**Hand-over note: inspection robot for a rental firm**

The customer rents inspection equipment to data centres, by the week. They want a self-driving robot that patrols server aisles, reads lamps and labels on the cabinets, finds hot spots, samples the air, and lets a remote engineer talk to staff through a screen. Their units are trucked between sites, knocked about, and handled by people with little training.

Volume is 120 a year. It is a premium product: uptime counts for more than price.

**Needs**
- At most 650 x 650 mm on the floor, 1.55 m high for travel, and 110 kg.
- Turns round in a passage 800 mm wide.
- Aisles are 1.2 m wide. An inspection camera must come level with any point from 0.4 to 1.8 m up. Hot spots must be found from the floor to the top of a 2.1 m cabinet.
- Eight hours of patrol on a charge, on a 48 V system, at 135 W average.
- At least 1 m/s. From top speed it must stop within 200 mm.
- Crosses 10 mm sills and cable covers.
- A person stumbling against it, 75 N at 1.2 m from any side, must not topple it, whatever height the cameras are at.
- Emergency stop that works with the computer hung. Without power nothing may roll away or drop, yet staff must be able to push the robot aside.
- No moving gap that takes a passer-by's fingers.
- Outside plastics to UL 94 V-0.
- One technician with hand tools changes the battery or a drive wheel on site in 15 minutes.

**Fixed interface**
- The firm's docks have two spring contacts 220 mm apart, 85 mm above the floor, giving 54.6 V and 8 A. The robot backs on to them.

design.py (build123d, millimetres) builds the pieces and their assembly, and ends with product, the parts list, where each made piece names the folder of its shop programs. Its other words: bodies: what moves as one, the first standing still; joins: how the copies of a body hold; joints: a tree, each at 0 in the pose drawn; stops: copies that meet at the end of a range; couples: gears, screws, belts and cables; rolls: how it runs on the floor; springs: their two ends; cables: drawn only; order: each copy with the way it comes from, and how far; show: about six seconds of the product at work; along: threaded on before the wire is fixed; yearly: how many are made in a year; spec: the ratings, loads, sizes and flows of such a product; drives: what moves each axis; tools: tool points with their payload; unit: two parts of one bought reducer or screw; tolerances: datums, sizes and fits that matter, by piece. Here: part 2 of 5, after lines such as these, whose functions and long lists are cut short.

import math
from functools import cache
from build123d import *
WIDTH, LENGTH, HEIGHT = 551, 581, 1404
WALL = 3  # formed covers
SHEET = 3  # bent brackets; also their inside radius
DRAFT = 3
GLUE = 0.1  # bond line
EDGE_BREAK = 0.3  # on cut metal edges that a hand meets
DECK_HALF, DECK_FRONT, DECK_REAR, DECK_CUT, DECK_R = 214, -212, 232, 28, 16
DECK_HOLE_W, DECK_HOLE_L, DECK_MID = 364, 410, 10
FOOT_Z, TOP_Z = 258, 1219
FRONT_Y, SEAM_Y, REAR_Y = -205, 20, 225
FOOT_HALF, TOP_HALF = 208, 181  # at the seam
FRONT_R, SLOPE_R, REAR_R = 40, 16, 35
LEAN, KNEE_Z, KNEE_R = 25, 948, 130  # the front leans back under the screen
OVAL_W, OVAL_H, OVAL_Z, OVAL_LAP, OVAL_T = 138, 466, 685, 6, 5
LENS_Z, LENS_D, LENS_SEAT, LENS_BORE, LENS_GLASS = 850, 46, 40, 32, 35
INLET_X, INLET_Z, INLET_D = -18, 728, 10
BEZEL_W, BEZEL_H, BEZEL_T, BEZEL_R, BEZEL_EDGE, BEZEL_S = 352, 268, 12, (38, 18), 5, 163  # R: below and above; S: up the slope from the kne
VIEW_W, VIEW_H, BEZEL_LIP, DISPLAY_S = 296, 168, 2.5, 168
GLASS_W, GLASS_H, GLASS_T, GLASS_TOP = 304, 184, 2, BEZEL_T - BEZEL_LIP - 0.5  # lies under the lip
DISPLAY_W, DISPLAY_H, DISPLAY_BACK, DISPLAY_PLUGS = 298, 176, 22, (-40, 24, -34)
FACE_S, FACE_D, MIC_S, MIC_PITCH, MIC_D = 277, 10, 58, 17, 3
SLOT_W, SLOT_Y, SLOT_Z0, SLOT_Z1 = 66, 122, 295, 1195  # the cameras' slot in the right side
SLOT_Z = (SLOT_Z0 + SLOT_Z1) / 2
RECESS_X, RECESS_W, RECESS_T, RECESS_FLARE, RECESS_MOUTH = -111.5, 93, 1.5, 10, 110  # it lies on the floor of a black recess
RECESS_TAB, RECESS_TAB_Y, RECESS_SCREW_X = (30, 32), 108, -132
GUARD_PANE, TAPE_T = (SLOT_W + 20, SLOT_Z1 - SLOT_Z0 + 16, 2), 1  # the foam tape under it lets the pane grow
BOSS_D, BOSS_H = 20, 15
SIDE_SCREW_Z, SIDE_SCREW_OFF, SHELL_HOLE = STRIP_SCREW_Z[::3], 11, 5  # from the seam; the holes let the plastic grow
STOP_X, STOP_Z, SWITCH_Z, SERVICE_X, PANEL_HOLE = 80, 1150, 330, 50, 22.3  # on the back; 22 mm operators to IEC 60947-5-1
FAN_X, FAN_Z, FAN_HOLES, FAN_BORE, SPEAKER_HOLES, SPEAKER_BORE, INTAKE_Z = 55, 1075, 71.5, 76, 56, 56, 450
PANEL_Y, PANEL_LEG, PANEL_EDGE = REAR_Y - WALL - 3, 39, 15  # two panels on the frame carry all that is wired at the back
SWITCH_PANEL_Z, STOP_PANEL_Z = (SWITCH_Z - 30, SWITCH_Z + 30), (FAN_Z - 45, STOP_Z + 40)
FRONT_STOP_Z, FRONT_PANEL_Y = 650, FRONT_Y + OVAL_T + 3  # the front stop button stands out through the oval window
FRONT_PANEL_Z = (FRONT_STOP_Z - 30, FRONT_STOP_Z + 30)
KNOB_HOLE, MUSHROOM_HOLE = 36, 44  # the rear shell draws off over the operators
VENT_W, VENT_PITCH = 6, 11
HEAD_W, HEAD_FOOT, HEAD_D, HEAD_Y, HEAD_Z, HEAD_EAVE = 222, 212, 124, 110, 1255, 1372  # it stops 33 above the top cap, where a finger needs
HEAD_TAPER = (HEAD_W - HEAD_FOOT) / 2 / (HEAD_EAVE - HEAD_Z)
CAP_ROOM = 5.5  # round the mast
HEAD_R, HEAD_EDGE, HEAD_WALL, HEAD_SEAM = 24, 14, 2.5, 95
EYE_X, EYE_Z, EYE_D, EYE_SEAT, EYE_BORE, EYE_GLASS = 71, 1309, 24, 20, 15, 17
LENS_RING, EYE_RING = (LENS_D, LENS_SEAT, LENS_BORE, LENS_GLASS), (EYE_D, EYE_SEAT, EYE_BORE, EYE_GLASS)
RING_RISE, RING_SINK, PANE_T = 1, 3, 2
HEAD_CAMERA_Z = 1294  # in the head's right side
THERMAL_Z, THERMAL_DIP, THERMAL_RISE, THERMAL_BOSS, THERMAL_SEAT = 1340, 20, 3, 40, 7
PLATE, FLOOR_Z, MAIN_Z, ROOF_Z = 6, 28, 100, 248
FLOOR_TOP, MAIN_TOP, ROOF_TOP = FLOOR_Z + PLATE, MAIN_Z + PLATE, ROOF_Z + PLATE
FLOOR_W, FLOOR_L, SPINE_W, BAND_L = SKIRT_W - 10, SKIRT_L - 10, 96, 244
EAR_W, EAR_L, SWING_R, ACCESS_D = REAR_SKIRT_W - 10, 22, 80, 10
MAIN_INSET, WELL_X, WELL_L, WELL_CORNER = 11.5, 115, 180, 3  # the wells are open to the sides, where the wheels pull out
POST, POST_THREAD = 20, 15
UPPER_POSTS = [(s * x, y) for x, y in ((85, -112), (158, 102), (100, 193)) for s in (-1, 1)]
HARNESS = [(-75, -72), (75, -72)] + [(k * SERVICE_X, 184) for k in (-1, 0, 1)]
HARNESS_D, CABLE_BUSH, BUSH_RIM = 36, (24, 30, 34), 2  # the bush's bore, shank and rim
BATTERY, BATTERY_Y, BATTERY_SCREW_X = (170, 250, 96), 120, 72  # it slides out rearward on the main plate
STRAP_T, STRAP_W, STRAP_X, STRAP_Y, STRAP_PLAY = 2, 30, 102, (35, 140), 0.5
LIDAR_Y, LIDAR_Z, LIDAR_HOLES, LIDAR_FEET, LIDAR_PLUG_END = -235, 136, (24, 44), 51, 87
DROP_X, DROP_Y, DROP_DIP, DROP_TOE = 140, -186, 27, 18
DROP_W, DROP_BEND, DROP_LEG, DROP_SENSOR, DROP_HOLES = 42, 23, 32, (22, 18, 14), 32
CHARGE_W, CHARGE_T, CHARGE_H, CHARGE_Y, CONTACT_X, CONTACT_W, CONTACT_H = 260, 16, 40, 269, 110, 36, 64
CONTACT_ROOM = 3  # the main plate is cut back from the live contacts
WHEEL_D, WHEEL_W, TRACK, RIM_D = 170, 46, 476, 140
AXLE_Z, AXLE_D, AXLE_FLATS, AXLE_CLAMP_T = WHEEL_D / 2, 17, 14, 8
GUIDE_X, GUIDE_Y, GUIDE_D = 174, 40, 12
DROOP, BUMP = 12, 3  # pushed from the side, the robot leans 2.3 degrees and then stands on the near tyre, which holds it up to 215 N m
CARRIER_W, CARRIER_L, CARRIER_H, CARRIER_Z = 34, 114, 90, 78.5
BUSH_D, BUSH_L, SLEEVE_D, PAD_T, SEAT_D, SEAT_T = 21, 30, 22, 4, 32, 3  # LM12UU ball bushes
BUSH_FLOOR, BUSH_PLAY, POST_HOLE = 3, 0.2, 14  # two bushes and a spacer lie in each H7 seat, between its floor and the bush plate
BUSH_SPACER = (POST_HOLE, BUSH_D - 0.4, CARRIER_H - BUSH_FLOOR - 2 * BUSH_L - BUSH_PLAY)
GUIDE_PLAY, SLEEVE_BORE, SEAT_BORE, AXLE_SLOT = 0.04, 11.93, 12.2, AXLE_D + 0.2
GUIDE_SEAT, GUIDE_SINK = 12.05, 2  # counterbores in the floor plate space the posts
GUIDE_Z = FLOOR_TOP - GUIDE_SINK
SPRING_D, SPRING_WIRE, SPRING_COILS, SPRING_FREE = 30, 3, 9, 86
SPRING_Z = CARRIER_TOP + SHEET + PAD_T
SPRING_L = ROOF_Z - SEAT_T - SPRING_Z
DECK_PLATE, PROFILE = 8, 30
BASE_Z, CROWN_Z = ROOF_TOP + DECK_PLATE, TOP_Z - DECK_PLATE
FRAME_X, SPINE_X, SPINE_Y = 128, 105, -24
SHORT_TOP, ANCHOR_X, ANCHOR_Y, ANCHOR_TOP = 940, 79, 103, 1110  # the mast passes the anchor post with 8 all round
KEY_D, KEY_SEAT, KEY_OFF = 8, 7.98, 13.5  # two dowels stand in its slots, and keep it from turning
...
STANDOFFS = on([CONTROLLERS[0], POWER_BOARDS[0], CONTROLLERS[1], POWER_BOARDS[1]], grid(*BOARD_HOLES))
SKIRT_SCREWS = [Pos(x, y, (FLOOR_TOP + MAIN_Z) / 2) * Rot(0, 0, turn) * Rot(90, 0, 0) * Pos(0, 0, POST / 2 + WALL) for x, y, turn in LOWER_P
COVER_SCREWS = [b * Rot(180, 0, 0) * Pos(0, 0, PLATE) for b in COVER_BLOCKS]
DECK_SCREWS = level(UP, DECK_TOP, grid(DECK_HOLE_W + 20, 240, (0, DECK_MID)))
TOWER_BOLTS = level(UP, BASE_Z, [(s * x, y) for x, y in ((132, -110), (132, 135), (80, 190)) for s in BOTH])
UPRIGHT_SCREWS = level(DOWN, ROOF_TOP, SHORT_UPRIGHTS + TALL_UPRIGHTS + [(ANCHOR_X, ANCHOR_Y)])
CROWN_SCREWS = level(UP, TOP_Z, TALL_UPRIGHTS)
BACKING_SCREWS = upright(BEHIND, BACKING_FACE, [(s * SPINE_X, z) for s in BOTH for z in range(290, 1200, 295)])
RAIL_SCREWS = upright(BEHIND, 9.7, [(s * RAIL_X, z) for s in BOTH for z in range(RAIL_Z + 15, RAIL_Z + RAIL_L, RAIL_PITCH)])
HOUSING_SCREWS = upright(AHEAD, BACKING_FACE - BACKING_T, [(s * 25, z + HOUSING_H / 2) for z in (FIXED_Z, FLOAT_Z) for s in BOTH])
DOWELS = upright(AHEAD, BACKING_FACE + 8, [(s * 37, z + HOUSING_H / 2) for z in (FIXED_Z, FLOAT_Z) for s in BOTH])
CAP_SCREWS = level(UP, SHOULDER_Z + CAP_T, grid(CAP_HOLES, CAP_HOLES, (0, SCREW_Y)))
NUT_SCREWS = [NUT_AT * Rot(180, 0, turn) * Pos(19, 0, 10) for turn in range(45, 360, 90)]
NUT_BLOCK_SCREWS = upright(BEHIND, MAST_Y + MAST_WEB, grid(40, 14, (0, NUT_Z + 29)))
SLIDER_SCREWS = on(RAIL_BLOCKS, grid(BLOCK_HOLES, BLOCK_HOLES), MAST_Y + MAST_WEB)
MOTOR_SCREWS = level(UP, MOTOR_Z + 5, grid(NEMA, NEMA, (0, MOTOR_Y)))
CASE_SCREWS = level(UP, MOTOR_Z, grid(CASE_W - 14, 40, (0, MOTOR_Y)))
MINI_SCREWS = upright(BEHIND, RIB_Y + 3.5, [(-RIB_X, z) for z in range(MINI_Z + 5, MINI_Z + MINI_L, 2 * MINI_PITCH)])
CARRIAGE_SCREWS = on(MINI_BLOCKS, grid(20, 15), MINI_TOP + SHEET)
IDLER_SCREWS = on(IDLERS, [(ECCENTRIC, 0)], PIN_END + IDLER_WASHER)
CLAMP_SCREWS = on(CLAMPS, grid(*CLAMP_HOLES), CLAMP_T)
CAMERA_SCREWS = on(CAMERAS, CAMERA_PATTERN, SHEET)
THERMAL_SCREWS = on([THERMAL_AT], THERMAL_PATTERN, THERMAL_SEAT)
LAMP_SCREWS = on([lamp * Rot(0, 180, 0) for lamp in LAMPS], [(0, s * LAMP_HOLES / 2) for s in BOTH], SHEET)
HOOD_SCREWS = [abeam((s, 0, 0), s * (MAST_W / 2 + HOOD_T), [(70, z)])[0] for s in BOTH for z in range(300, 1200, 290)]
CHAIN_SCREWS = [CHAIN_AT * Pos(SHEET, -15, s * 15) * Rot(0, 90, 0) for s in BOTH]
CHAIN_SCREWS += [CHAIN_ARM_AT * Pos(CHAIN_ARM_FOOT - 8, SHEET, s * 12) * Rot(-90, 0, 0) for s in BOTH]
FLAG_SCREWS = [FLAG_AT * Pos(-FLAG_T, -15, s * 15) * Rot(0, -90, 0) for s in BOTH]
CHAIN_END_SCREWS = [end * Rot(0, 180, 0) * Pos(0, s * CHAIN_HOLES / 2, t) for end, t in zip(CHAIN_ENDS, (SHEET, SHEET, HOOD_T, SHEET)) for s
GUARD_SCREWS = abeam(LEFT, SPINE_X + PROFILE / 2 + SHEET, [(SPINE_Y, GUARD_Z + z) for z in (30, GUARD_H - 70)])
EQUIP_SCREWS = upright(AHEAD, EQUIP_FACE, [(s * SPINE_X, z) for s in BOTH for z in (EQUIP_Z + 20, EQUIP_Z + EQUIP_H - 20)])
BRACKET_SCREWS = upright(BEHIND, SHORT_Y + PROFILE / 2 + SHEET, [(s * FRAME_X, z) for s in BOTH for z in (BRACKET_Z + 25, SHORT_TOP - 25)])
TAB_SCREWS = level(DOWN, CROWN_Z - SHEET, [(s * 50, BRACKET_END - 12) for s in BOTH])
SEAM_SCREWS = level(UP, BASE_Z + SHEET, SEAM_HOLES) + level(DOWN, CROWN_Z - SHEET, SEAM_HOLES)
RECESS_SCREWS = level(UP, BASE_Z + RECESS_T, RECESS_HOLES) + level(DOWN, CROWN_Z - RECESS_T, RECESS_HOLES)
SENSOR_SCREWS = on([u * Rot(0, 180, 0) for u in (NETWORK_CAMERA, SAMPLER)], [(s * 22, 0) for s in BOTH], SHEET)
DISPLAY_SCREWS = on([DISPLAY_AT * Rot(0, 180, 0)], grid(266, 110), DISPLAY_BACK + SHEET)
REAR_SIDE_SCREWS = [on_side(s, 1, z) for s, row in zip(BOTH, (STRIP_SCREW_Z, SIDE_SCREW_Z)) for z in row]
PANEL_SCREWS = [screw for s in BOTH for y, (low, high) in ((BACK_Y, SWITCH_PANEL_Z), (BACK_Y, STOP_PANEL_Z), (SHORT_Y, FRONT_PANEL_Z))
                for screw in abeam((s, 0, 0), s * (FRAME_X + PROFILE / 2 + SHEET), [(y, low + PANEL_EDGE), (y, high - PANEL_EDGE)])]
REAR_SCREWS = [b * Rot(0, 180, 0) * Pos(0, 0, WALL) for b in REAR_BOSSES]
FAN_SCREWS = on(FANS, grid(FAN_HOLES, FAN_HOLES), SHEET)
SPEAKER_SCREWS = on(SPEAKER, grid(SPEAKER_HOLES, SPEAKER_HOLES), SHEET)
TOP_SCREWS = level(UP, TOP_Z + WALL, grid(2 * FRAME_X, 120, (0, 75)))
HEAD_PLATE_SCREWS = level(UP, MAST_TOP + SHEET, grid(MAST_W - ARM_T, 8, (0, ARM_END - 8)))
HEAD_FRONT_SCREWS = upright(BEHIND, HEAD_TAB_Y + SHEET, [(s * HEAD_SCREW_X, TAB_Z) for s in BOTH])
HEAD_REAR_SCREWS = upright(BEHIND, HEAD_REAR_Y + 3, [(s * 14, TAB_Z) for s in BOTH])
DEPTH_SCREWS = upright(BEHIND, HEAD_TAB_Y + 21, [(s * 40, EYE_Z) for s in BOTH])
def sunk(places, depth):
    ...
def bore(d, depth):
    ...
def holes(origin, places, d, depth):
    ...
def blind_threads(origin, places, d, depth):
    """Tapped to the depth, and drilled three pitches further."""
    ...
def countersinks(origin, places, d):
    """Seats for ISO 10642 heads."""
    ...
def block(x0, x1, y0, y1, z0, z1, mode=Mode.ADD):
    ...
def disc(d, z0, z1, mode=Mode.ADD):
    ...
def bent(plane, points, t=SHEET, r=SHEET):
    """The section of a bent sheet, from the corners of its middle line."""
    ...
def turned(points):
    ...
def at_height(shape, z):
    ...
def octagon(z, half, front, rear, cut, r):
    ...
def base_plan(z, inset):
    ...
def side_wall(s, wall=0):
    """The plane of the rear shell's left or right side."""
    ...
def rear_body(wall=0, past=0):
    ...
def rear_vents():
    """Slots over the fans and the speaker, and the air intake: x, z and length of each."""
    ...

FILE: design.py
@cache
def make_rear_shell():
    with BuildPart() as shell:
        add(rear_body())
        add(rear_body(WALL, 1), mode=CUT)
        with BuildSketch(side_wall(-1)):
            with Locations((SEAM_Y - SLOT_Y, SLOT_Z - FOOT_Z)):
                RectangleRounded(RECESS_MOUTH, SLOT_Z1 - SLOT_Z0, 20)
        extrude(amount=2 * WALL, both=True, mode=CUT)
        with BuildSketch(Plane.XZ):
            for x, z, length in rear_vents():
                with Locations((x, z - FOOT_Z)):
                    SlotOverall(length, VENT_W)
        extrude(amount=REAR_Y, dir=BEHIND, mode=CUT)
        holes(SHELL_AT, sunk(SWITCHES, PANEL_Y - REAR_Y - 1), KNOB_HOLE, WALL + 2)
        holes(SHELL_AT, sunk(STOP_BUTTONS, PANEL_Y - REAR_Y - 1), MUSHROOM_HOLE, WALL + 2)
        holes(SHELL_AT, sunk(REAR_SCREWS + REAR_SIDE_SCREWS, -1), SHELL_HOLE, WALL + 2)
    return shell.part


def camera_slot():
    with BuildSketch() as slot:
        RectangleRounded(SLOT_W, SLOT_Z1 - SLOT_Z0, 4)
    return slot.sketch


@cache
def make_camera_recess():
    """A trough that lines the rear shell's slot; its floor lies close to the mast, and its walls end just inside the shell."""
    t, height, relief = RECESS_T / 2, CROWN_Z - BASE_Z, 8
    walls = {s: Plane((0, s * RECESS_W / 2, 0), x_dir=(-1, s * slope(RECESS_FLARE), 0), z_dir=(s * slope(RECESS_FLARE), 1, 0)) for s in BOTH}

    def reach(s, z):
        room = tower_half(BASE_Z + z) - (SLOT_Y + s * RECESS_W / 2 - SEAM_Y) * slope(DRAFT) - WALL - RECESS_T + RECESS_X
        return room / (-walls[s].x_dir.X + walls[s].x_dir.Y * slope(DRAFT))

    ends = [tuple(walls[s].from_local_coords((reach(s, 0), 0)))[:2] for s in BOTH]
    with BuildPart() as recess:
        middle = [ends[0], (0, -RECESS_W / 2), (0, RECESS_W / 2), ends[1]]
        extrude(bent(Plane.XY.offset(relief), middle, RECESS_T, RECESS_T), amount=height - 2 * relief, dir=UP)
        for s, wall in walls.items():
            with BuildSketch(wall):
                Polygon((reach(s, 0), 0), (reach(s, height), height), (WIDTH / 2, height), (WIDTH / 2, 0), align=None)
            extrude(amount=RECESS_T, both=True, mode=CUT)
        tabs = [(-RECESS_TAB[0], t), (0, t), (0, height - t), (-RECESS_TAB[0], height - t)]
        extrude(bent(Plane.XZ.offset(SLOT_Y - RECESS_TAB_Y), tabs, RECESS_T, RECESS_T), amount=RECESS_TAB[1] / 2, both=True)
        extrude(Plane.YZ * Pos(0, SLOT_Z - BASE_Z) * camera_slot(), amount=RECESS_T, both=True, mode=CUT)
        holes(RECESS_AT, RECESS_SCREWS, CLEAR[4], RECESS_T)
    return recess.part


@cache
def make_guard_window():
    """Clear for the colour cameras and the lamps, and closed all over."""
    with BuildPart() as window:
        with BuildSketch():
            RectangleRounded(*GUARD_PANE[:2], 8)
        extrude(amount=GUARD_PANE[2])
    return window.part


@cache
def make_window_tape():
    with BuildPart() as tape:
        with BuildSketch():
            RectangleRounded(*GUARD_PANE[:2], 8)
            add(camera_slot(), mode=CUT)
        extrude(amount=TAPE_T)
    return tape.part


@cache
def make_shell_boss():
    with BuildPart() as boss:
        disc(BOSS_D, 0, BOSS_H)
        Hole(SHELL_HOLE / 2)  # the rear ones pass a screw; the front ones rest on the uprights
    return boss.part


@cache
def make_oval_window():
    with BuildPart() as pane:
        with BuildSketch():
            SlotOverall(OVAL_H + 2 * OVAL_LAP, OVAL_W + 2 * OVAL_LAP, rotation=90)  # bonded behind the shell
        extrude(amount=OVAL_T - WALL - GLUE)
        with BuildSketch():
            SlotOverall(OVAL_H - 1, OVAL_W - 1, rotation=90)
        extrude(amount=OVAL_T)
        with Locations((0, LENS_Z - OVAL_Z)):
            Hole(LENS_SEAT / 2)
        with Locations((INLET_X, INLET_Z - OVAL_Z)):
            Hole(INLET_D / 2)
        with Locations((0, FRONT_STOP_Z - OVAL_Z)):
            Hole(MUSHROOM_HOLE / 2)
    return pane.part


def lens_ring(outside, seat, clear, glass):
    with BuildPart() as ring:
        disc(outside, 0, RING_RISE)
        chamfer(at_height(ring, RING_RISE), 0.5)
        disc(seat - 2 * GLUE, -RING_SINK, 0)
        Hole(clear / 2)
        chamfer(at_height(ring, RING_RISE).sort_by(SortBy.RADIUS)[0], EDGE_BREAK)
        disc(glass, -RING_SINK, PANE_T - RING_SINK, CUT)
    return ring.part


@cache
def make_lens_ring():
    return lens_ring(*LENS_RING)


@cache
def make_eye_ring():
    return lens_ring(*EYE_RING)


@cache
def make_screen_bezel():
    with BuildPart() as bezel:
        with BuildSketch() as outline:
            Rectangle(BEZEL_W, BEZEL_H)
            fillet(outline.vertices().group_by(Axis.Y)[0], BEZEL_R[0])
            fillet(outline.vertices().group_by(Axis.Y)[-1], BEZEL_R[1])
        extrude(amount=BEZEL_T)
        fillet(at_height(bezel, BEZEL_T), BEZEL_EDGE)
        with BuildSketch():
            with Locations((0, DISPLAY_S - BEZEL_S + 3)):
                RectangleRounded(GLASS_W + 2, GLASS_H + 8, 7)  # longer at the top, so that the shell draws off level
        extrude(amount=BEZEL_T - BEZEL_LIP, mode=CUT)
        with BuildSketch():
            with Locations((0, DISPLAY_S - BEZEL_S)):
                RectangleRounded(VIEW_W, VIEW_H, 6)
        extrude(amount=BEZEL_T, mode=CUT)
        with Locations((0, FACE_S - BEZEL_S)):
            Hole(FACE_D / 2)
        with Locations((0, MIC_S - BEZEL_S)), GridLocations(MIC_PITCH, 0, 6, 1):
            Hole(MIC_D / 2)
    return bezel.part


def mast_opening(room):
    with BuildSketch() as opening:
        with Locations((0, (MAST_Y + HOOD_BACK) / 2)):
            RectangleRounded(MAST_W + 2 * HOOD_T + 2 * room, HOOD_BACK - MAST_Y + 2 * room, 7)
    return opening.sketch


@cache
def make_top_cap():
    front, half = FRONT_Y + (TOP_Z - KNEE_Z) * slope(LEAN), lambda y: TOP_HALF - abs(y - SEAM_Y) * slope(DRAFT)
    with BuildPart() as cap:
        with BuildSketch() as plan:
            Polygon(*[(half(y), y) for y in (front, SEAM_Y, REAR_Y)], *[(-half(y), y) for y in (REAR_Y, SEAM_Y, front)], align=None)
            fillet(plan.vertices().group_by(Axis.Y)[0], SLOPE_R)
            fillet(plan.vertices().group_by(Axis.Y)[-1], REAR_R)
        extrude(amount=WALL)
        extrude(mast_opening(CAP_ROOM), amount=WALL, mode=CUT)
        holes(CAP_AT, TOP_SCREWS, 5.5, WALL)
    return cap.part


# Head
@cache
def head_body(wall=0):
    eave, crown = HEAD_EAVE - HEAD_Z - 0.6 * wall, HEIGHT - HEAD_Z - wall
    foot, x = (HEAD_FOOT / 2 - wall + z * HEAD_TAPER for z in (-wall, eave))
    with BuildPart() as head:
        with BuildSketch(Plane.XZ) as face:
            with BuildLine():
                Polyline((-x, eave), (-foot, -wall), (foot, -wall), (x, eave))
                ThreePointArc((x, eave), (0, crown), (-x, eave))
            make_face()
            fillet(face.vertices().group_by(Axis.Y)[-1], HEAD_R - wall)
        extrude(amount=HEAD_D / 2 - wall, both=True)
        rims = [e for f in head.faces().filter_by(Axis.Y) for e in f.edges() if e.center().Z > 1]
        fillet(rims, HEAD_EDGE - wall)
    return head.part


def head_bosses(places, y0, y1):
    for place in local(HEAD_AT, places):
        with Locations(Pos(place.position.X, 0, place.position.Z) * Rot(-90, 0, 0)):
            disc(10, y0 - HEAD_Y, y1 - HEAD_Y)


@cache
def make_head_front():
    with BuildPart() as shell:
        add(head_body())
        add(head_body(HEAD_WALL), mode=CUT)
        block(-HEAD_W, HEAD_W, HEAD_SEAM - HEAD_Y, HEAD_D, -1, HEIGHT, CUT)
        head_bosses(HEAD_FRONT_SCREWS + DEPTH_SCREWS, HEAD_Y - HEAD_D / 2 + 1, HEAD_TAB_Y)
        holes(HEAD_AT, sunk(HEAD_FRONT_SCREWS, SHEET) + sunk(DEPTH_SCREWS, 21), 4, 6.5)  # M3 inserts
        holes(HEAD_AT, EYES, EYE_SEAT, HEAD_WALL + 1)
    return shell.part


@cache
def make_head_rear():
    seam = HEAD_SEAM - HEAD_Y + 0.3
    with BuildPart() as lip:  # enters the front shell
        add(head_body(HEAD_WALL + 0.3))
        block(-HEAD_W, HEAD_W, seam - 5, seam + 1, 8, HEIGHT, Mode.INTERSECT)
    with BuildPart() as collar:
        add(head_body(1))
        block(-HEAD_W, HEAD_W, seam + 0.5, seam + 5, 8, HEIGHT, Mode.INTERSECT)
        add(lip.part)
        add(head_body(HEAD_WALL + 2), mode=CUT)
    with BuildPart() as boss:  # the thermal camera's seat
        with Locations(*local(HEAD_AT, [THERMAL_AT])):
            Cylinder(THERMAL_BOSS / 2, 2 * THERMAL_LENS[1], align=ON)
        add(head_body(1), mode=Mode.INTERSECT)
    with BuildPart() as shell:
        add(head_body())
        add(head_body(HEAD_WALL), mode=CUT)
        block(-HEAD_W, HEAD_W, -HEAD_D, seam, -1, HEIGHT, CUT)
        add([collar.part, boss.part])
        head_bosses(HEAD_REAR_SCREWS, HEAD_REAR_Y, HEAD_Y + HEAD_D / 2 - 1)
        holes(HEAD_AT, HEAD_REAR_SCREWS, CLEAR[3], 4)
        holes(HEAD_AT, sunk(HEAD_REAR_SCREWS, -10), 6.5, 10)
        holes(HEAD_AT, sunk(LENSES[1:], -1), LENS_SEAT, HEAD_WALL + 2)
        holes(HEAD_AT, sunk([THERMAL_AT], -2 * THERMAL_LENS[1]), THERMAL_LENS[0] + 0.6, 2 * THERMAL_LENS[1])
        holes(HEAD_AT, THERMAL_SCREWS, CLEAR[3], THERMAL_SEAT)
        holes(HEAD_AT, sunk(THERMAL_SCREWS, -THERMAL_LENS[1]), 6.5, THERMAL_LENS[1])
    return shell.part


@cache
def make_head_plate():
    t, reach = SHEET / 2, 2 * SHEET
    front, rear, side = HEAD_TAB_Y - HEAD_Y, HEAD_REAR_Y - HEAD_Y, CAMERA_Y - HEAD_Y
    tab, half = TAB_Z - MAST_TOP + 9, CAMERA_W / 2 + 3
    tall = HEAD_CAMERA_Z - MAST_TOP + half
    with BuildPart() as plate:
        block(-MAST_W / 2, MAST_W / 2, front + reach, rear - reach, 0, SHEET)
        fillet(plate.edges().filter_by(Axis.Z).group_by(Axis.Y)[-1], 6)
        block(-MAST_W, CARRIAGE_X + reach + 3, side - half - 4, side + half + 4, 0, SHEET, CUT)
        extrude(bent(Plane.YZ, [(front + t, tab), (front + t, t), (front + 20, t)]), amount=HEAD_SCREW_X + 8, both=True)
        extrude(bent(Plane.YZ, [(rear - t, tab), (rear - t, t), (rear - 20, t)]), amount=25, both=True)
        extrude(bent(Plane.XZ.offset(-side), [(CARRIAGE_X + t, tall), (CARRIAGE_X + t, t), (CARRIAGE_X + 20, t)]), amount=half, both=True)
        with BuildSketch():
            for screw in local(HEAD_PLATE_AT, HEAD_PLATE_SCREWS):  # open notches over the mast's arms
                with Locations((math.copysign(MAST_W / 2, screw.position.X), screw.position.Y)):
                    SlotCenterToCenter(ARM_T, CLEAR[3])
        extrude(amount=SHEET, mode=CUT)
        holes(HEAD_PLATE_AT, HEAD_FRONT_SCREWS + CAMERA_SCREWS[4:], CLEAR[3], SHEET)
        holes(HEAD_PLATE_AT, HEAD_REAR_SCREWS, 3, 3 + SHEET)
        holes(HEAD_PLATE_AT, sunk(CAMERAS[2:], -SHEET), CAMERA_LENS[0] + 1, SHEET)
        holes(HEAD_PLATE_AT, [GROMMET_AT], GROMMET[1], SHEET)
    return plate.part


# Chassis
@cache
def make_floor_plate():
    """Its outline and its access holes are broken by EDGE_BREAK on both faces before coating."""
    with BuildPart() as plate:
        with BuildSketch() as plan:
            RectangleRounded(FLOOR_W, BAND_L, 5)
            RectangleRounded(SPINE_W, FLOOR_L, 5)
            with Locations((0, (BAND_L - EAR_L) / 2)):
                RectangleRounded(EAR_W, EAR_L, 5)  # reaches the rear posts, behind the wheels
            fillet([v for v in plan.vertices() if abs(v.X) < SPINE_W and abs(v.Y) < BAND_L], SWING_R)  # the castors swing here
            fillet([v for v in plan.vertices() if abs(abs(v.X) - FLOOR_W / 2) < 1 and abs(v.Y - BAND_L / 2 + EAR_L) < 1], 10)
        extrude(amount=PLATE)
        holes(FLOOR_AT, FLOOR_SCREWS, CLEAR[6], PLATE)
        holes(FLOOR_AT, level(UP, FLOOR_TOP, GUIDES), GUIDE_SEAT, GUIDE_SINK)
        holes(FLOOR_AT, level(DOWN, FLOOR_Z, [tuple(p.position) for p in AXLE_SCREWS]), ACCESS_D, PLATE)  # reach the axle clamps' screws
    return plate.part


@cache
def make_main_plate():
    """Its outline and its opening are broken by EDGE_BREAK on both faces before coating."""
    with BuildPart() as plate:
        extrude(base_plan(0, MAIN_INSET), amount=PLATE)
        with BuildSketch():
            with GridLocations(WIDTH, 0, 2, 1):
                RectangleRounded(WIDTH - 2 * WELL_X, WELL_L, 10)
            with Locations((0, CHARGE_Y + CHARGE_T / 2 - CONTACT_ROOM)):
                RectangleRounded(CHARGE_W + 8, 20, 3, align=(Align.CENTER, Align.MIN))
            with Locations((0, 165)):
                RectangleRounded(120, 110, 15)  # under the battery
        extrude(amount=PLATE, mode=CUT)
        fillet([e for e in plate.edges().filter_by(Axis.Z) if abs(e.center().X) > TRACK / 2 and abs(e.center().Y) < WELL_L / 2 + 1], WELL_CORNER)
        holes(MAIN_AT, MAIN_SCREWS + POST_SCREWS, CLEAR[6], PLATE)
        countersinks(MAIN_AT, MAIN_SCREWS + POST_SCREWS, 6)
        holes(MAIN_AT, CHARGE_SCREWS, CLEAR[5], PLATE)
        holes(MAIN_AT, COVER_SCREWS, CLEAR[5], PLATE)  # wide, to set the covers' gaps
        holes(MAIN_AT, STRAP_SCREWS + BATTERY_SCREWS, 5, PLATE + 3)
        holes(MAIN_AT, CASTOR_SCREWS, 6, PLATE + 3)
        holes(MAIN_AT, LIDAR_FOOT_SCREWS + unit_screws(BASE_UNITS), 4, PLATE + 3)
        holes(MAIN_AT, STANDOFFS[:8], 3, PLATE)
    return plate.part


def belt_opening():
    """Under both pulleys of the lift: their belt goes on, and is renewed, from below."""
    with BuildSketch() as opening:
        with Locations((0, SCREW_Y - CENTRES / 2)):
            SlotCenterToCenter(CENTRES, TUNNEL_W, rotation=90)
    return opening.sketch


def front_window():
    with BuildSketch() as window:
        with Locations((0, -155)):
            RectangleRounded(200, 50, 15)
    return window.sketch


@cache
def make_top_plate():
    with BuildPart() as plate:
        extrude(octagon(0, DECK_HALF - 12, DECK_FRONT + 12, DECK_REAR - 12, DECK_CUT, DECK_R), amount=PLATE)
        with BuildSketch():
            with Locations((0, 75)):
                RectangleRounded(210, 130, 15)
            add(front_window())
            add(belt_opening())
        extrude(amount=PLATE, mode=CUT)
        holes(ROOF_AT, ROOF_SCREWS, CLEAR[6], PLATE)
        holes(ROOF_AT, level(UP, ROOF_TOP, [tuple(p.position) for p in UPRIGHT_SCREWS]), 17, PLATE)  # room for the tower's screw heads
        holes(ROOF_AT, level(UP, ROOF_TOP, HARNESS), HARNESS_D, PLATE)
        holes(ROOF_AT, TOWER_BOLTS, 6, DECK_PLATE + PLATE)
        holes(ROOF_AT, DECK_SCREWS + DROP_BRACKET_SCREWS, 4, WALL + PLATE)
    return plate.part


def tapped_ends(length, d, depth):
    blind_threads(Location(), level(UP, length, [(0, 0)]) + level(DOWN, 0, [(0, 0)]), d, depth)


@cache
def make_lower_post():
    length = MAIN_Z - FLOOR_TOP
    with BuildPart() as post:
        Box(POST, POST, length, align=ON)
        tapped_ends(length, 6, POST_THREAD)
        holes(Location(), upright(AHEAD, -POST / 2, [(0, length / 2)]), 4, POST)  # for the skirt
    return post.part


@cache
def make_upper_post():
    with BuildPart() as post:
        disc(POST, 0, ROOF_Z - MAIN_TOP)
        chamfer(post.edges().filter_by(GeomType.CIRCLE), 0.5)
        tapped_ends(ROOF_Z - MAIN_TOP, 6, POST_THREAD)
    return post.part


@cache
def make_guide_post():
    with BuildPart() as post:
        disc(GUIDE_D, 0, ROOF_Z - GUIDE_Z)  # ground h6 shafting
        chamfer(post.edges().filter_by(GeomType.CIRCLE), 0.5)
        tapped_ends(ROOF_Z - GUIDE_Z, 6, POST_THREAD)
    return post.part


@cache
def make_stop_sleeve():
    with BuildPart() as sleeve:
        disc(SLEEVE_D, 0, CARRIER_Z - DROOP - PAD_T - FLOOR_TOP)
        Hole(SLEEVE_BORE / 2)  # pressed on
        chamfer(sleeve.edges().filter_by(GeomType.CIRCLE), 0.5)
    return sleeve.part


@cache
def make_spring_seat():
    with BuildPart() as seat:
        disc(SEAT_D, 0, SEAT_T)
        disc(SLEEVE_D, 0, ROOF_Z - SPRING_Z - BUMP)  # guides the spring, and ends the travel
        Hole(SEAT_BORE / 2)
    return seat.part


@cache
def make_stop_washer():
    return ring(GUIDE_D + 0.4, SEAT_D, PAD_T)


@cache
def make_suspension_spring():
    return ring(SPRING_D - 2 * SPRING_WIRE, SPRING_D, SPRING_L)


@cache
def make_wheel_carrier():
    with BuildPart() as carrier:
        Box(CARRIER_W, CARRIER_L, CARRIER_H, align=ON)
        block(-CARRIER_W, CARRIER_W, -AXLE_SLOT / 2, AXLE_SLOT / 2, 0, AXLE_Z + AXLE_FLATS / 2 - CARRIER_Z, CUT)  # for the axle's flats
        with Locations((0, 0, CARRIER_H)), GridLocations(0, 2 * GUIDE_Y, 1, 2):
            CounterBoreHole(POST_HOLE / 2, BUSH_D / 2, CARRIER_H - BUSH_FLOOR)
        chamfer(at_height(carrier, CARRIER_H).filter_by(GeomType.CIRCLE), 0.5)
        blind_threads(CARRIERS[0], AXLE_SCREWS[:4], 5, AXLE_CLAMP_T + 11)
        blind_threads(CARRIERS[0], BUSH_PLATE_SCREWS[:2], 4, SHEET + 11)
    return carrier.part


@cache
def make_bush_spacer():
    return ring(*BUSH_SPACER)

@cache
def make_bush_plate():
    """Shuts the bushes in, and bears the springs and the bump stops."""
    with BuildPart() as plate:
        with BuildSketch():
            RectangleRounded(CARRIER_W, CARRIER_L, 3)
            with GridLocations(0, 2 * GUIDE_Y, 1, 2):
                Circle(POST_HOLE / 2, mode=CUT)
        extrude(amount=SHEET)
        holes(CARRIERS[0] * Pos(0, 0, CARRIER_H), BUSH_PLATE_SCREWS[:2], CLEAR[4], SHEET)
    return plate.part


@cache
def make_axle_clamp():
    with BuildPart() as clamp:
        with BuildSketch():
            RectangleRounded(CARRIER_W, 46, 3)
        extrude(amount=AXLE_CLAMP_T)
        holes(CARRIERS[0] * Pos(0, 0, AXLE_Z - AXLE_FLATS / 2 - AXLE_CLAMP_T - CARRIER_Z), AXLE_SCREWS[:4], CLEAR[5], AXLE_CLAMP_T)
    return clamp.part


@cache
def make_battery_strap():
    t = STRAP_T / 2
    x, top = BATTERY[0] / 2 + 1 + t, BATTERY[2] + STRAP_PLAY + t
    with BuildPart() as strap:
        extrude(bent(Plane.XZ, [(-STRAP_X - 9, t), (-x, t), (-x, top), (x, top), (x, t), (STRAP_X + 9, t)], STRAP_T, STRAP_T), amount=STRAP_W / 2, both=True)
        holes(STRAPS[0], STRAP_SCREWS[:2], CLEAR[5], STRAP_T)
    return strap.part


@cache
def make_drop_sensor_bracket():
    t, dip = SHEET / 2, math.radians(DROP_DIP)
    middle = [(8, -t), (-DROP_BEND, -t), (-DROP_BEND - DROP_LEG * math.cos(dip), -t - DROP_LEG * math.sin(dip))]
    with BuildPart() as bracket:
        extrude(bent(Plane.YZ, middle), amount=DROP_W / 2, both=True)
        holes(DROP_BRACKETS[0], DROP_BRACKET_SCREWS[:2], CLEAR[4], SHEET)
        holes(DROP_BRACKETS[0], DROP_SCREWS[:2], 3, FLANGE_T + SHEET + 1)
    return bracket.part


@cache
def make_lidar_bracket():
    t, x, top = SHEET / 2, 34, LIDAR_Z - MAIN_TOP - SHEET / 2
    with BuildPart() as bracket:
        extrude(bent(Plane.XZ, [(-LIDAR_FEET - 7, t), (-x, t), (-x, top), (x, top), (x, t), (LIDAR_FEET + 7, t)]), amount=28, both=True)
        holes(Pos(0, LIDAR_Y, MAIN_TOP), LIDAR_SCREWS, CLEAR[3], SHEET)
        holes(Pos(0, LIDAR_Y, MAIN_TOP), LIDAR_FOOT_SCREWS, CLEAR[4], SHEET)
    return bracket.part


@cache
def make_charging_block():
    with BuildPart() as body:
        Box(CHARGE_W, CHARGE_T, CHARGE_H, align=ON)
        blind_threads(CHARGE_AT, CHARGE_SCREWS, 5, PLATE + 13)
        blind_threads(CHARGE_AT, CONTACT_SCREWS, 3, SHEET + 9)
        holes(CHARGE_AT, sunk(SKIRT_SCREWS[5:], -CHARGE_T - 1), 9, CHARGE_T)  # room for the skirt's screw
    return body.part


@cache
def make_charging_contact():
    with BuildPart() as contact:
        with BuildSketch():
            RectangleRounded(CONTACT_W, CONTACT_H, 3, align=(Align.CENTER, Align.MIN))
        extrude(amount=SHEET)
        holes(CONTACTS[0], CONTACT_SCREWS[:2], CLEAR[3], SHEET)
        countersinks(CONTACTS[0], CONTACT_SCREWS[:2], 3)
        holes(CONTACTS[0], TERMINAL_SCREWS[:1], 3, SHEET + 1)
    return contact.part


@cache
def board():
    with BuildPart() as pcb:
        with BuildSketch():
            RectangleRounded(BOARD_L, BOARD_W, BOARD_R)
            with GridLocations(*BOARD_HOLES, 2, 2):
                Circle(1.6, mode=CUT)
        extrude(amount=BOARD_T)
    return pcb.part


def make_controller_board():
    return board()


def make_power_board():
    return board()


# Tower frame
def profile_section():
    half, lip = PROFILE / 2, PROFILE / 2 - GROOVE_LIP
    side = [(half + 1, GROOVE / 2), (lip, GROOVE / 2), (lip, 8.25), (10.5, 8.25), (half - GROOVE_DEEP, 3.75)]
    with BuildSketch() as section:
        RectangleRounded(PROFILE, PROFILE, 2)
        with PolarLocations(0, 4):
            Polygon(*side, *[(x, -y) for x, y in side[::-1]], align=None, mode=CUT)
        Circle(CORE_D / 2, mode=CUT)
    return section.sketch


def profile(top, ends):
    length = top - BASE_Z
    with BuildPart() as bar:
        extrude(profile_section(), amount=length)
        holes(Location(), (level(DOWN, 0, [(0, 0)]) + level(UP, length, [(0, 0)]))[:ends], 8, 20)
    return bar.part


@cache
def make_tall_upright():
    return profile(CROWN_Z, 2)


@cache
def make_short_upright():
    return profile(SHORT_TOP, 1)


@cache
def make_anchor_post():
    return profile(ANCHOR_TOP, 2)


@cache
def make_foot_plate():
    with BuildPart() as plate:
        with BuildSketch():
            with Locations((0, DECK_MID)):
                RectangleRounded(FOOT_W, FOOT_L, 12)
            with Locations((-30, 110)):
                RectangleRounded(130, 90, 15, mode=CUT)
            add([belt_opening(), front_window()], mode=CUT)
        extrude(amount=DECK_PLATE)
        holes(FOOT_AT, UPRIGHT_SCREWS, CLEAR[8], DECK_PLATE)
        holes(FOOT_AT, sunk(ANCHOR_KEYS, -DECK_PLATE), KEY_D, DECK_PLATE)
        holes(FOOT_AT, TOWER_BOLTS, CLEAR[6], DECK_PLATE)
        holes(FOOT_AT, SEAM_SCREWS[:4], 5, SHEET + DECK_PLATE)
        holes(FOOT_AT, level(UP, BASE_Z, UPPER_POSTS[:2] + UPPER_POSTS[4:]), 14, DECK_PLATE)  # room for the posts' screw heads
        holes(FOOT_AT, level(UP, BASE_Z, HARNESS), CABLE_BUSH[1], DECK_PLATE)
        holes(FOOT_AT, CASE_SCREWS, 5, MOTOR_Z - ROOF_TOP)
        holes(FOOT_AT, BUFFERS[:2] + RECESS_SCREWS[:2], 4, RECESS_T + DECK_PLATE)
    return plate.part


@cache
def make_crown_plate():
    with BuildPart() as plate:
        with BuildSketch():
            with Locations((0, (CROWN_FRONT + CROWN_REAR) / 2)):
                RectangleRounded(CROWN_W, CROWN_REAR - CROWN_FRONT, 12)
        extrude(amount=DECK_PLATE)
        extrude(mast_opening(CAP_ROOM + 0.5), amount=DECK_PLATE, mode=CUT)
        holes(CROWN_AT, CROWN_SCREWS, CLEAR[8], DECK_PLATE)
        countersinks(CROWN_AT, CROWN_SCREWS, 8)
        holes(CROWN_AT, TAB_SCREWS + SEAM_SCREWS[4:], 5, SHEET + DECK_PLATE)
        holes(CROWN_AT, TOP_SCREWS + BUFFERS[2:] + RECESS_SCREWS[2:], 4, WALL + DECK_PLATE)
    return plate.part


@cache
def make_cable_bush():
    bore_d, shank, rim = CABLE_BUSH
    with BuildPart() as bush:
        disc(rim, 0, BUSH_RIM)
        disc(shank - 2 * GLUE, -DECK_PLATE, 0)
        Hole(bore_d / 2)
    return bush.part


@cache
def make_seam_rail():
    """A channel that leans with the tower's side, on a tab at each end."""
    t, height, y = SHEET / 2, CROWN_Z - BASE_Z, (SEAM_RAIL_W - SHEET) / 2
    inset = WALL + (SEAM_RAIL_W / 2 - SHEET) * slope(DRAFT) + t
    foot, top = (Vector(tower_half(BASE_Z + z) - inset, 0, z) for z in (t, height - t))
    lean, end, relief = (top - foot).normalized(), SEAM_SCREW_X - 9, 20
    with BuildPart() as rail:
        extrude(bent(Plane.XZ, [(end, t), (foot.X, t), (top.X, top.Z), (end, top.Z)]), amount=y - SHEET - t, both=True)
        across = Plane(foot + lean * relief, x_dir=BEHIND, z_dir=lean)
        extrude(bent(across, [(-y, SEAM_RAIL_D - t), (-y, 0), (y, 0), (y, SEAM_RAIL_D - t)]), amount=(top - foot).length - 2 * relief, dir=lean)
        holes(SEAM_RAILS[0], SEAM_SCREWS, CLEAR[5], SHEET)
        for place in SEAM_RAILS:  # two rows of threads, which take both shells on either side
            holes(place, REAR_SIDE_SCREWS, 4, 2 * WALL + SHEET)
    return rail.part


def rear_panel(origin, low, high):
    """A channel round two uprights, with its face just inside the shell; turned about, it fits the front ones."""
    t = SHEET / 2
    x = FRAME_X + PROFILE / 2 + t
    with BuildPart() as panel:
        extrude(bent(Plane.XY, [(-x, -PANEL_LEG), (-x, -t), (x, -t), (x, -PANEL_LEG)]), amount=high - low, dir=UP)
        holes(origin, PANEL_SCREWS, CLEAR[5], SHEET)
    return panel.part


@cache
def make_switch_panel():
    with BuildPart() as panel:
        add(rear_panel(SWITCH_PANEL_AT, *SWITCH_PANEL_Z))
        holes(SWITCH_PANEL_AT, SWITCHES, PANEL_HOLE, SHEET)
    return panel.part


@cache
def make_stop_panel():
    with BuildPart() as panel:
        add(rear_panel(STOP_PANEL_AT, *STOP_PANEL_Z))
        holes(STOP_PANEL_AT, STOP_BUTTONS, PANEL_HOLE, SHEET)
        holes(STOP_PANEL_AT, sunk(FANS, -SHEET), FAN_BORE, SHEET)
        holes(STOP_PANEL_AT, sunk(SPEAKER, -SHEET), SPEAKER_BORE, SHEET)
        holes(STOP_PANEL_AT, FAN_SCREWS + SPEAKER_SCREWS, CLEAR[4], SHEET)
    return panel.part


@cache
def make_front_panel():
    with BuildPart() as panel:
        add(rear_panel(FRONT_PANEL_AT, *FRONT_PANEL_Z))
        holes(FRONT_PANEL_AT, STOP_BUTTONS, PANEL_HOLE, SHEET)
    return panel.part


@cache
def make_equipment_plate():
    with BuildPart() as plate:
        with BuildSketch():
            RectangleRounded(EQUIP_W, EQUIP_H, 8)
            with Locations(*[(p.position.X, p.position.Y) for p in local(EQUIP_AT, [CONTROLLERS[1], POWER_BOARDS[1], *UNITS["Router"][1], *UNITS["Network switch"][1]])]):
                RectangleRounded(50, 70, 10, mode=CUT)
        extrude(amount=EQUIP_T)
        holes(EQUIP_AT, EQUIP_SCREWS, CLEAR[5], EQUIP_T)
        holes(EQUIP_AT, unit_screws(TOWER_UNITS), 4, FLANGE_T + EQUIP_T)
        holes(EQUIP_AT, STANDOFFS[8:], 3, EQUIP_T)
    return plate.part


@cache
def make_screen_bracket():
    t, lean = SHEET / 2, math.radians(LEAN)
    y_at = lambda z: FRONT_Y + (z - KNEE_Z) * slope(LEAN) + (DISPLAY_BACK + t) / math.cos(lean) - BRACKET_AT.position.Y
    knee, top = KNEE_Z + (t - y_at(KNEE_Z)) / slope(LEAN), CROWN_Z - t
    middle = [(t, 0), (t, knee - BRACKET_Z), (y_at(top), top - BRACKET_Z), (BRACKET_END - BRACKET_AT.position.Y, top - BRACKET_Z)]
    with BuildPart() as bracket:
        extrude(bent(Plane.YZ, middle), amount=FRAME_X + PROFILE / 2, both=True)
        with BuildSketch(Plane(BRACKET_AT.inverse() * DISPLAY_AT)):
            RectangleRounded(220, 120, 15)
            with GridLocations(BRACKET_TAB + 100, 0, 2, 1), Locations((0, 140)):
                Rectangle(100, 100)
        extrude(amount=-70, mode=CUT)
        with BuildSketch(Plane.XZ):
            with Locations((0, 100), (0, 235)):
                RectangleRounded(190, 66, 15)
        extrude(amount=-SHEET, mode=CUT)
        holes(BRACKET_AT, BRACKET_SCREWS + TAB_SCREWS, CLEAR[5], SHEET)
        holes(BRACKET_AT, DISPLAY_SCREWS + SENSOR_SCREWS, CLEAR[4], SHEET)
    return bracket.part


# Lift stage 1
@cache
def make_backing_plate():
    height = BACKING_TOP - BACKING_Z
    with BuildPart() as plate:
        with BuildSketch(Plane.XZ.offset(-BACKING_FACE)):
            RectangleRounded(BACKING_W, height, 5, align=(Align.CENTER, Align.MIN))
            RectangleRounded(TUNNEL_W + 8, 2 * (MOTOR_Z - BACKING_Z), 5, mode=CUT)  # passes the belt
            with Locations((0, height / 2)), GridLocations(0, 260, 1, 3):
                RectangleRounded(90, 230, 15, mode=CUT)
        extrude(amount=BACKING_T)
        for s in BOTH:  # rail seats
            block(s * RAIL_DATUM, s * (RAIL_DATUM + RAIL_SEAT), 0, BACKING_FACE, 0, height, CUT)
        holes(BACKING_AT, BACKING_SCREWS, CLEAR[5], BACKING_T)
        holes(BACKING_AT, HOUSING_SCREWS, CLEAR[6], BACKING_T)
        holes(BACKING_AT, RAIL_SCREWS, 4, 20)
        holes(BACKING_AT, sunk(DOWELS, -20), DOWEL_FIT, 20)
        holes(BACKING_AT, LIMITS, 8, 20)
    return plate.part


def bearing_block(origin, pair, seat, depth, cap):
    with BuildPart() as body:
        block(-HOUSING_W / 2, HOUSING_W / 2, BACKING_FACE - SCREW_Y, BACKING_FACE - SCREW_Y + HOUSING_D, 0, HOUSING_H)
        disc(seat, HOUSING_H - depth, HOUSING_H, CUT)
        chamfer(at_height(body, HOUSING_H).filter_by(GeomType.CIRCLE), 0.5)
        Hole(SHOULDER_BORE / 2)
        blind_threads(origin, HOUSING_SCREWS[pair], 6, BACKING_T + 12)
        holes(origin, [d * Pos(0, 0, 8) for d in DOWELS[pair]], 5, 11)
        if cap:
            blind_threads(origin, CAP_SCREWS, 4, CAP_T + CAP_GAP + 10)
    return body.part


@cache
def make_fixed_block():
    return bearing_block(FIXED_AT, slice(0, 2), FIXED_SEAT, 16 - CAP_GAP, True)  # two 7001 bearings


@cache
def make_end_block():
    return bearing_block(FLOAT_AT, slice(2, 4), END_SEAT, HOUSING_H, False)  # a 6000 bearing floats in it


@cache
def make_bearing_cap():
    with BuildPart() as cap:
        with BuildSketch():
            RectangleRounded(CAP_HOLES + 12, CAP_HOLES + 12, 5)
            Circle(SHOULDER_BORE / 2, mode=CUT)
        extrude(amount=CAP_T)
        holes(Pos(0, SCREW_Y, SHOULDER_Z), CAP_SCREWS, CLEAR[4], CAP_T)
    return cap.part


@cache
def make_bearing_spacer():
    return ring(*SPACER)


@cache
def make_nut_block():
    w, d, h = NUT_BLOCK
    with BuildPart() as body:
        block(-w / 2, w / 2, MAST_Y - SCREW_Y - d, MAST_Y + LAND - SCREW_Y, 0, h)
        Hole(NUT_BORE / 2)  # the nut finds its own place
        blind_threads(NUT_AT, NUT_SCREWS, 5, 22)
        blind_threads(NUT_AT, NUT_BLOCK_SCREWS, 5, MAST_WEB + 14)
    return body.part


@cache
def make_slider_bar():
    with BuildPart() as bar:
        block(-BAR_W / 2, BAR_W / 2, 0, MAST_Y + LAND - BLOCK_TOP, -BAR_H / 2, BAR_H / 2)
        holes(BARS[1], SLIDER_SCREWS[8:], CLEAR[4], 30)
        blind_threads(BARS[1], sunk(CHAIN_SCREWS[:2], SHEET) + sunk(FLAG_SCREWS, FLAG_T), 3, 6)
    return bar.part


@cache
def make_limit_flag():
    """Steel for the inductive switches, which don't see the rail blocks' plastic ends."""
    t = FLAG_T / 2
    face = LIMITS[0].position.Y + LIMIT_GAP + t - MAST_Y
    with BuildPart() as flag:
        extrude(bent(Plane.XY, [(-t, -8), (-t, face), (LIMIT_X - 6 - FLAG_AT.position.X, face)], FLAG_T, FLAG_T), amount=FLAG_H / 2, both=True)
        with BuildSketch(Plane.YZ):
            with Locations(*[(p.position.Y, p.position.Z) for p in local(FLAG_AT, FLAG_SCREWS)]):
                SlotCenterToCenter(FLAG_SLOT, CLEAR[3], rotation=90)
        extrude(amount=-FLAG_T, mode=CUT)
    return flag.part


@cache
def make_motor_case():
    height = MOTOR_Z - BASE_Z
    with BuildPart() as case:
        Box(CASE_W, CASE_L, height, align=ON)
        with BuildSketch():
            with Locations((0, CASE_L / 2)):
                SlotCenterToCenter(CASE_L, TUNNEL_W, rotation=90)
        extrude(amount=height - CASE_ROOF, mode=CUT)
        Hole(PILOT_BORE / 2)
        blind_threads(CASE_AT, MOTOR_SCREWS, 4, 5 + 10)
        holes(CASE_AT, CASE_SCREWS, CLEAR[6], height)  # wide for M5, to tighten the belt
    return case.part


@cache
def make_chain_guard():
    t = SHEET / 2
    back = CHAIN_ENDS[0].position.Y - t - SPINE_Y
    with BuildPart() as guard:
        extrude(bent(Plane.XY, [(t, 14), (t, back), (CHAIN_X + CHAIN_W / 2 - GUARD_AT.position.X, back)]), amount=GUARD_H, dir=UP)
        holes(GUARD_AT, GUARD_SCREWS, CLEAR[4], SHEET)
        countersinks(GUARD_AT, GUARD_SCREWS, 4)  # the chain's bend passes over them
        holes(GUARD_AT, CHAIN_END_SCREWS[:2], CLEAR[3], SHEET)
    return guard.part


@cache
def make_chain_bracket():
    t = SHEET / 2
    with BuildPart() as bracket:
        extrude(bent(Plane.XY, [(t, -21), (t, -t), (CHAIN_OFF + CHAIN_W / 2, -t)]), amount=25, both=True)
        holes(CHAIN_AT, CHAIN_SCREWS[:2], CLEAR[3], SHEET)
        holes(CHAIN_AT, CHAIN_END_SCREWS[2:4], CLEAR[3], SHEET)
    return bracket.part


# Mast and lift stage 2
def mast_section():
    x, arm, rib = MAST_W / 2, ARM_END - MAST_Y, RIB_Y - MAST_Y
    side = [(x, 0), (x, arm), (x - ARM_T, arm), (x - ARM_T, MAST_WEB),
            (RIB_X + RIB_W / 2, MAST_WEB), (RIB_X + RIB_W / 2, rib), (RIB_X - RIB_W / 2, rib), (RIB_X - RIB_W / 2, MAST_WEB)]
    with BuildSketch() as section:
        Polygon(*side, *[(-u, v) for u, v in side[::-1]], align=None)
        fillet([v for v in section.vertices() if v.Y > 1], 1)
        fillet(section.vertices().group_by(Axis.Y)[0], 6)
    return section.sketch


@cache
def make_mast():
    with BuildPart() as mast:
        extrude(mast_section(), amount=MAST_TOP - MAST_Z)
        block(-MAST_W, MAST_W, 0, LAND, 0, LAND_TOP - MAST_Z, CUT)
        holes(MAST_AT, SLIDER_SCREWS, CLEAR[4], MAST_WEB)
        holes(MAST_AT, NUT_BLOCK_SCREWS, CLEAR[5], MAST_WEB)
        holes(MAST_AT, MINI_SCREWS, 3, 12)
        holes(MAST_AT, MINI_BUFFERS, 4, RIB_Y - MAST_Y)
        holes(MAST_AT, IDLER_SCREWS, 6, 60)
        holes(MAST_AT, HOOD_SCREWS, 3, HOOD_T + ARM_T)
        blind_threads(MAST_AT, HEAD_PLATE_SCREWS, 3, SHEET + 9)
    return mast.part


@cache
def make_mast_cover():
    x, start, back = (MAST_W + HOOD_T) / 2, HOOD_START - MAST_Y, HOOD_BACK - MAST_Y - HOOD_T / 2
    with BuildPart() as cover:
        extrude(bent(Plane.XY, [(-x, start), (-x, back), (x, back), (x, start)], HOOD_T), amount=MAST_TOP - MAST_Z - 1, dir=UP)
        extrude(Plane.YZ * Pos(SLOT_Y - MAST_Y, SLOT_Z - MAST_Z) * camera_slot(), amount=MAST_W, dir=RIGHT, mode=CUT)
        with BuildSketch(Plane(MAST_AT.inverse() * PORT_AT)):
            RectangleRounded(PORT_W, PORT_H, PORT_R)
        extrude(amount=-HOOD_T, mode=CUT)
        holes(MAST_AT, HOOD_SCREWS + CHAIN_END_SCREWS[4:6], CLEAR[3], HOOD_T)
    return cover.part


@cache
def make_carriage():
    t, y = SHEET / 2, CARRIAGE_AT.position.Y
    face, back = CARRIAGE_X + RIB_X + t, 2 * RIB_X - BELT_BACK - t
    with BuildPart() as carriage:
        extrude(bent(Plane.XY, [(face, CARRIAGE_END - y), (face, t), (back - t - SHEET - 3, t)]), amount=CARRIAGE_H / 2, both=True)
        extrude(bent(Plane.XY, [(back - 20, t), (back, t), (back, BELT_Y + 16 - y)]), amount=21, both=True)
        holes(CARRIAGE_AT, CARRIAGE_SCREWS + LAMP_SCREWS + CAMERA_SCREWS[:4], CLEAR[3], SHEET)
        holes(CARRIAGE_AT, sunk(CAMERAS[:2], -SHEET), CAMERA_LENS[0] + 1, SHEET)
        holes(CARRIAGE_AT, CLAMP_SCREWS[:4], 3, CLAMP_T + SHEET)
        holes(CARRIAGE_AT, CHAIN_SCREWS[2:], 3, 2 * SHEET)
    return carriage.part


@cache
def make_chain_arm():
    t, reach = SHEET / 2, MINI_CHAIN_Y - CHAIN_ARM_AT.position.Y
    with BuildPart() as arm:
        extrude(bent(Plane.XY, [(CHAIN_ARM_FOOT, t), (-t, t), (-t, reach + MINI_CHAIN_W / 2)]), amount=CHAIN_ARM_H / 2, both=True)
        block(-SHEET, 0, reach - MINI_CHAIN_W / 2, reach + MINI_CHAIN_W / 2, 0, MINI_CHAIN_Z + CHAIN_END / 2 + 3 - CARRIAGE_Z)
        holes(CHAIN_ARM_AT, CHAIN_SCREWS[2:] + CHAIN_END_SCREWS[6:], CLEAR[3], SHEET)
    return arm.part


@cache
def make_idler_pin():
    foot, shoulder = RIB_Y - BELT_Y, -IDLER_W / 2
    with BuildPart() as pin:
        disc(PIN_D, foot, shoulder)
        disc(PIN_JOURNAL - 0.02, shoulder, PIN_END)
        chamfer(at_height(pin, PIN_END), 0.5)
        with Locations((ECCENTRIC, 0)):
            Hole(PIN_BORE / 2)
        holes(Location(), abeam(RIGHT, -PIN_D / 2, [(0, (foot + shoulder) / 2)]), TOMMY_D, PIN_D / 2)  # for a hook spanner
    return pin.part

@cache
def make_belt_anchor():
    t = SHEET / 2
    x, end = RIB_X + BELT_BACK + t - ANCHOR_X, ANCHOR_WASHER[1] / 2 + 1
    with BuildPart() as anchor:
        extrude(bent(Plane.XZ.offset(-end), [(x, ANCHOR_Z + 21 - ANCHOR_TOP), (x, t), (end, t)]), amount=end + ANCHOR_Y - BELT_Y + 16, dir=AHEAD)
        fillet(anchor.edges().filter_by(Axis.Z).group_by(Axis.X)[-1], end)
        with Locations((0, 0, SHEET)):
            bore(ANCHOR_HOLE, SHEET)
        holes(ANCHOR_AT, CLAMP_SCREWS[4:], 3, CLAMP_T + SHEET)
    return anchor.part


# Standard parts
@cache
def ring(inside, outside, height):
    with BuildPart() as body:
        disc(outside, 0, height)
        Hole(inside / 2)
    return body.part


def socket(across, top, depth):
    with BuildSketch(Plane.XY.offset(top)) as hexagon:
        RegularPolygon(across / 2, 6, major_radius=False)
    extrude(hexagon.sketch, amount=-depth, mode=CUT)


@cache
def cap_screw(d, length):
    with BuildPart() as screw:
        disc({3: 5.5, 4: 7, 5: 8.5, 6: 10, 8: 13}[d], 0, d)
        disc(d, -length, 0)
        socket(KEY[d], d, 0.55 * d)
    return screw.part


@cache
def button_screw(d, length):
    r, high = {3: 5.7, 4: 7.6, 5: 9.5, 6: 10.5, 8: 14}[d] / 2, 0.55 * d
    with BuildPart() as screw:
        with BuildSketch(Plane.XZ):
            with BuildLine():
                Polyline((0.4 * d, high), (0, high), (0, -length), (d / 2, -length), (d / 2, 0), (r, 0), (r, 0.15 * high))
                RadiusArc((r, 0.15 * high), (0.4 * d, high), -1.3 * r)
            make_face()
        revolve(axis=Axis.Z)
        socket(SMALL_KEY[d], high, 0.35 * d)
    return screw.part


@cache
def flat_screw(d, length):
    with BuildPart() as screw:
        revolve(turned([(0, -length), (d / 2, -length), (d / 2, -0.62 * d), (1.12 * d, 0), (0, 0)]), Axis.Z)
        socket(SMALL_KEY[d], 0, 0.4 * d)
    return screw.part


@cache
def set_screw(d, length):
    with BuildPart() as screw:
        disc(d, -length, 0)
        socket(d / 2, 0, d / 2)
    return screw.part


@cache
def pin(d, length):
    with BuildPart() as dowel:
        disc(d, 0, length)
        chamfer(dowel.edges().filter_by(GeomType.CIRCLE), 0.5)
    return dowel.part


@cache
def insert(d, length, outside):
    """Drawn as it lies in its hole; the knurl is left out."""
    with BuildPart() as body:
        disc(outside, -length, 0)
        Hole(d / 2)
    return body.part


@cache
def hex_nut(d, across, height):
    with BuildPart() as nut:
        with BuildSketch():
            RegularPolygon(across / 2, 6, major_radius=False)
            Circle(d / 2, mode=CUT)
        extrude(amount=height)
    return nut.part


@cache
def slot_nut(d):
    with BuildPart() as nut:
        block(-5.5, 5.5, -8, 8, -GROOVE_LIP - 4, -GROOVE_LIP)
        block(-3.9, 3.9, -8, 8, -GROOVE_LIP, -0.7)
        Hole(d / 2)
    return nut.part


@cache
def make_standoff():
    with BuildPart() as post:
        with BuildSketch():
            RegularPolygon(2.75, 6, major_radius=False)
        extrude(amount=STANDOFF)
        disc(3, -5, 0)
        disc(3, STANDOFF - 6, STANDOFF, CUT)
    return post.part


@cache
def make_e_clip():
    with BuildPart() as clip:
        with BuildSketch():
            Circle(9.25)
            Circle(4.5, mode=CUT)
            Polygon((0, -3.8), (10, -4.6), (10, 4.6), (0, 3.8), align=None, mode=CUT)
        extrude(amount=1.1)
    return clip.part


@cache
def make_ring_terminal():
    with BuildPart() as lug:
        disc(7, 0, 1)
        block(0, 12, -2.5, 2.5, 0, 1)
        Hole(1.6)
        with Locations((10, 0)):
            disc(6, 0, 12)  # crimp barrel, at a right angle
    return lug.part


@cache
def buffer(d, height):
    with BuildPart() as body:
        disc(d, 0, height)
        fillet(at_height(body, height), 2)
        disc(4, -BUFFER_STUD, 0)
    return body.part


@cache
def pane(d):
    with BuildPart() as glass:
        disc(d - 2 * GLUE, -RING_SINK, PANE_T - RING_SINK)
    return glass.part
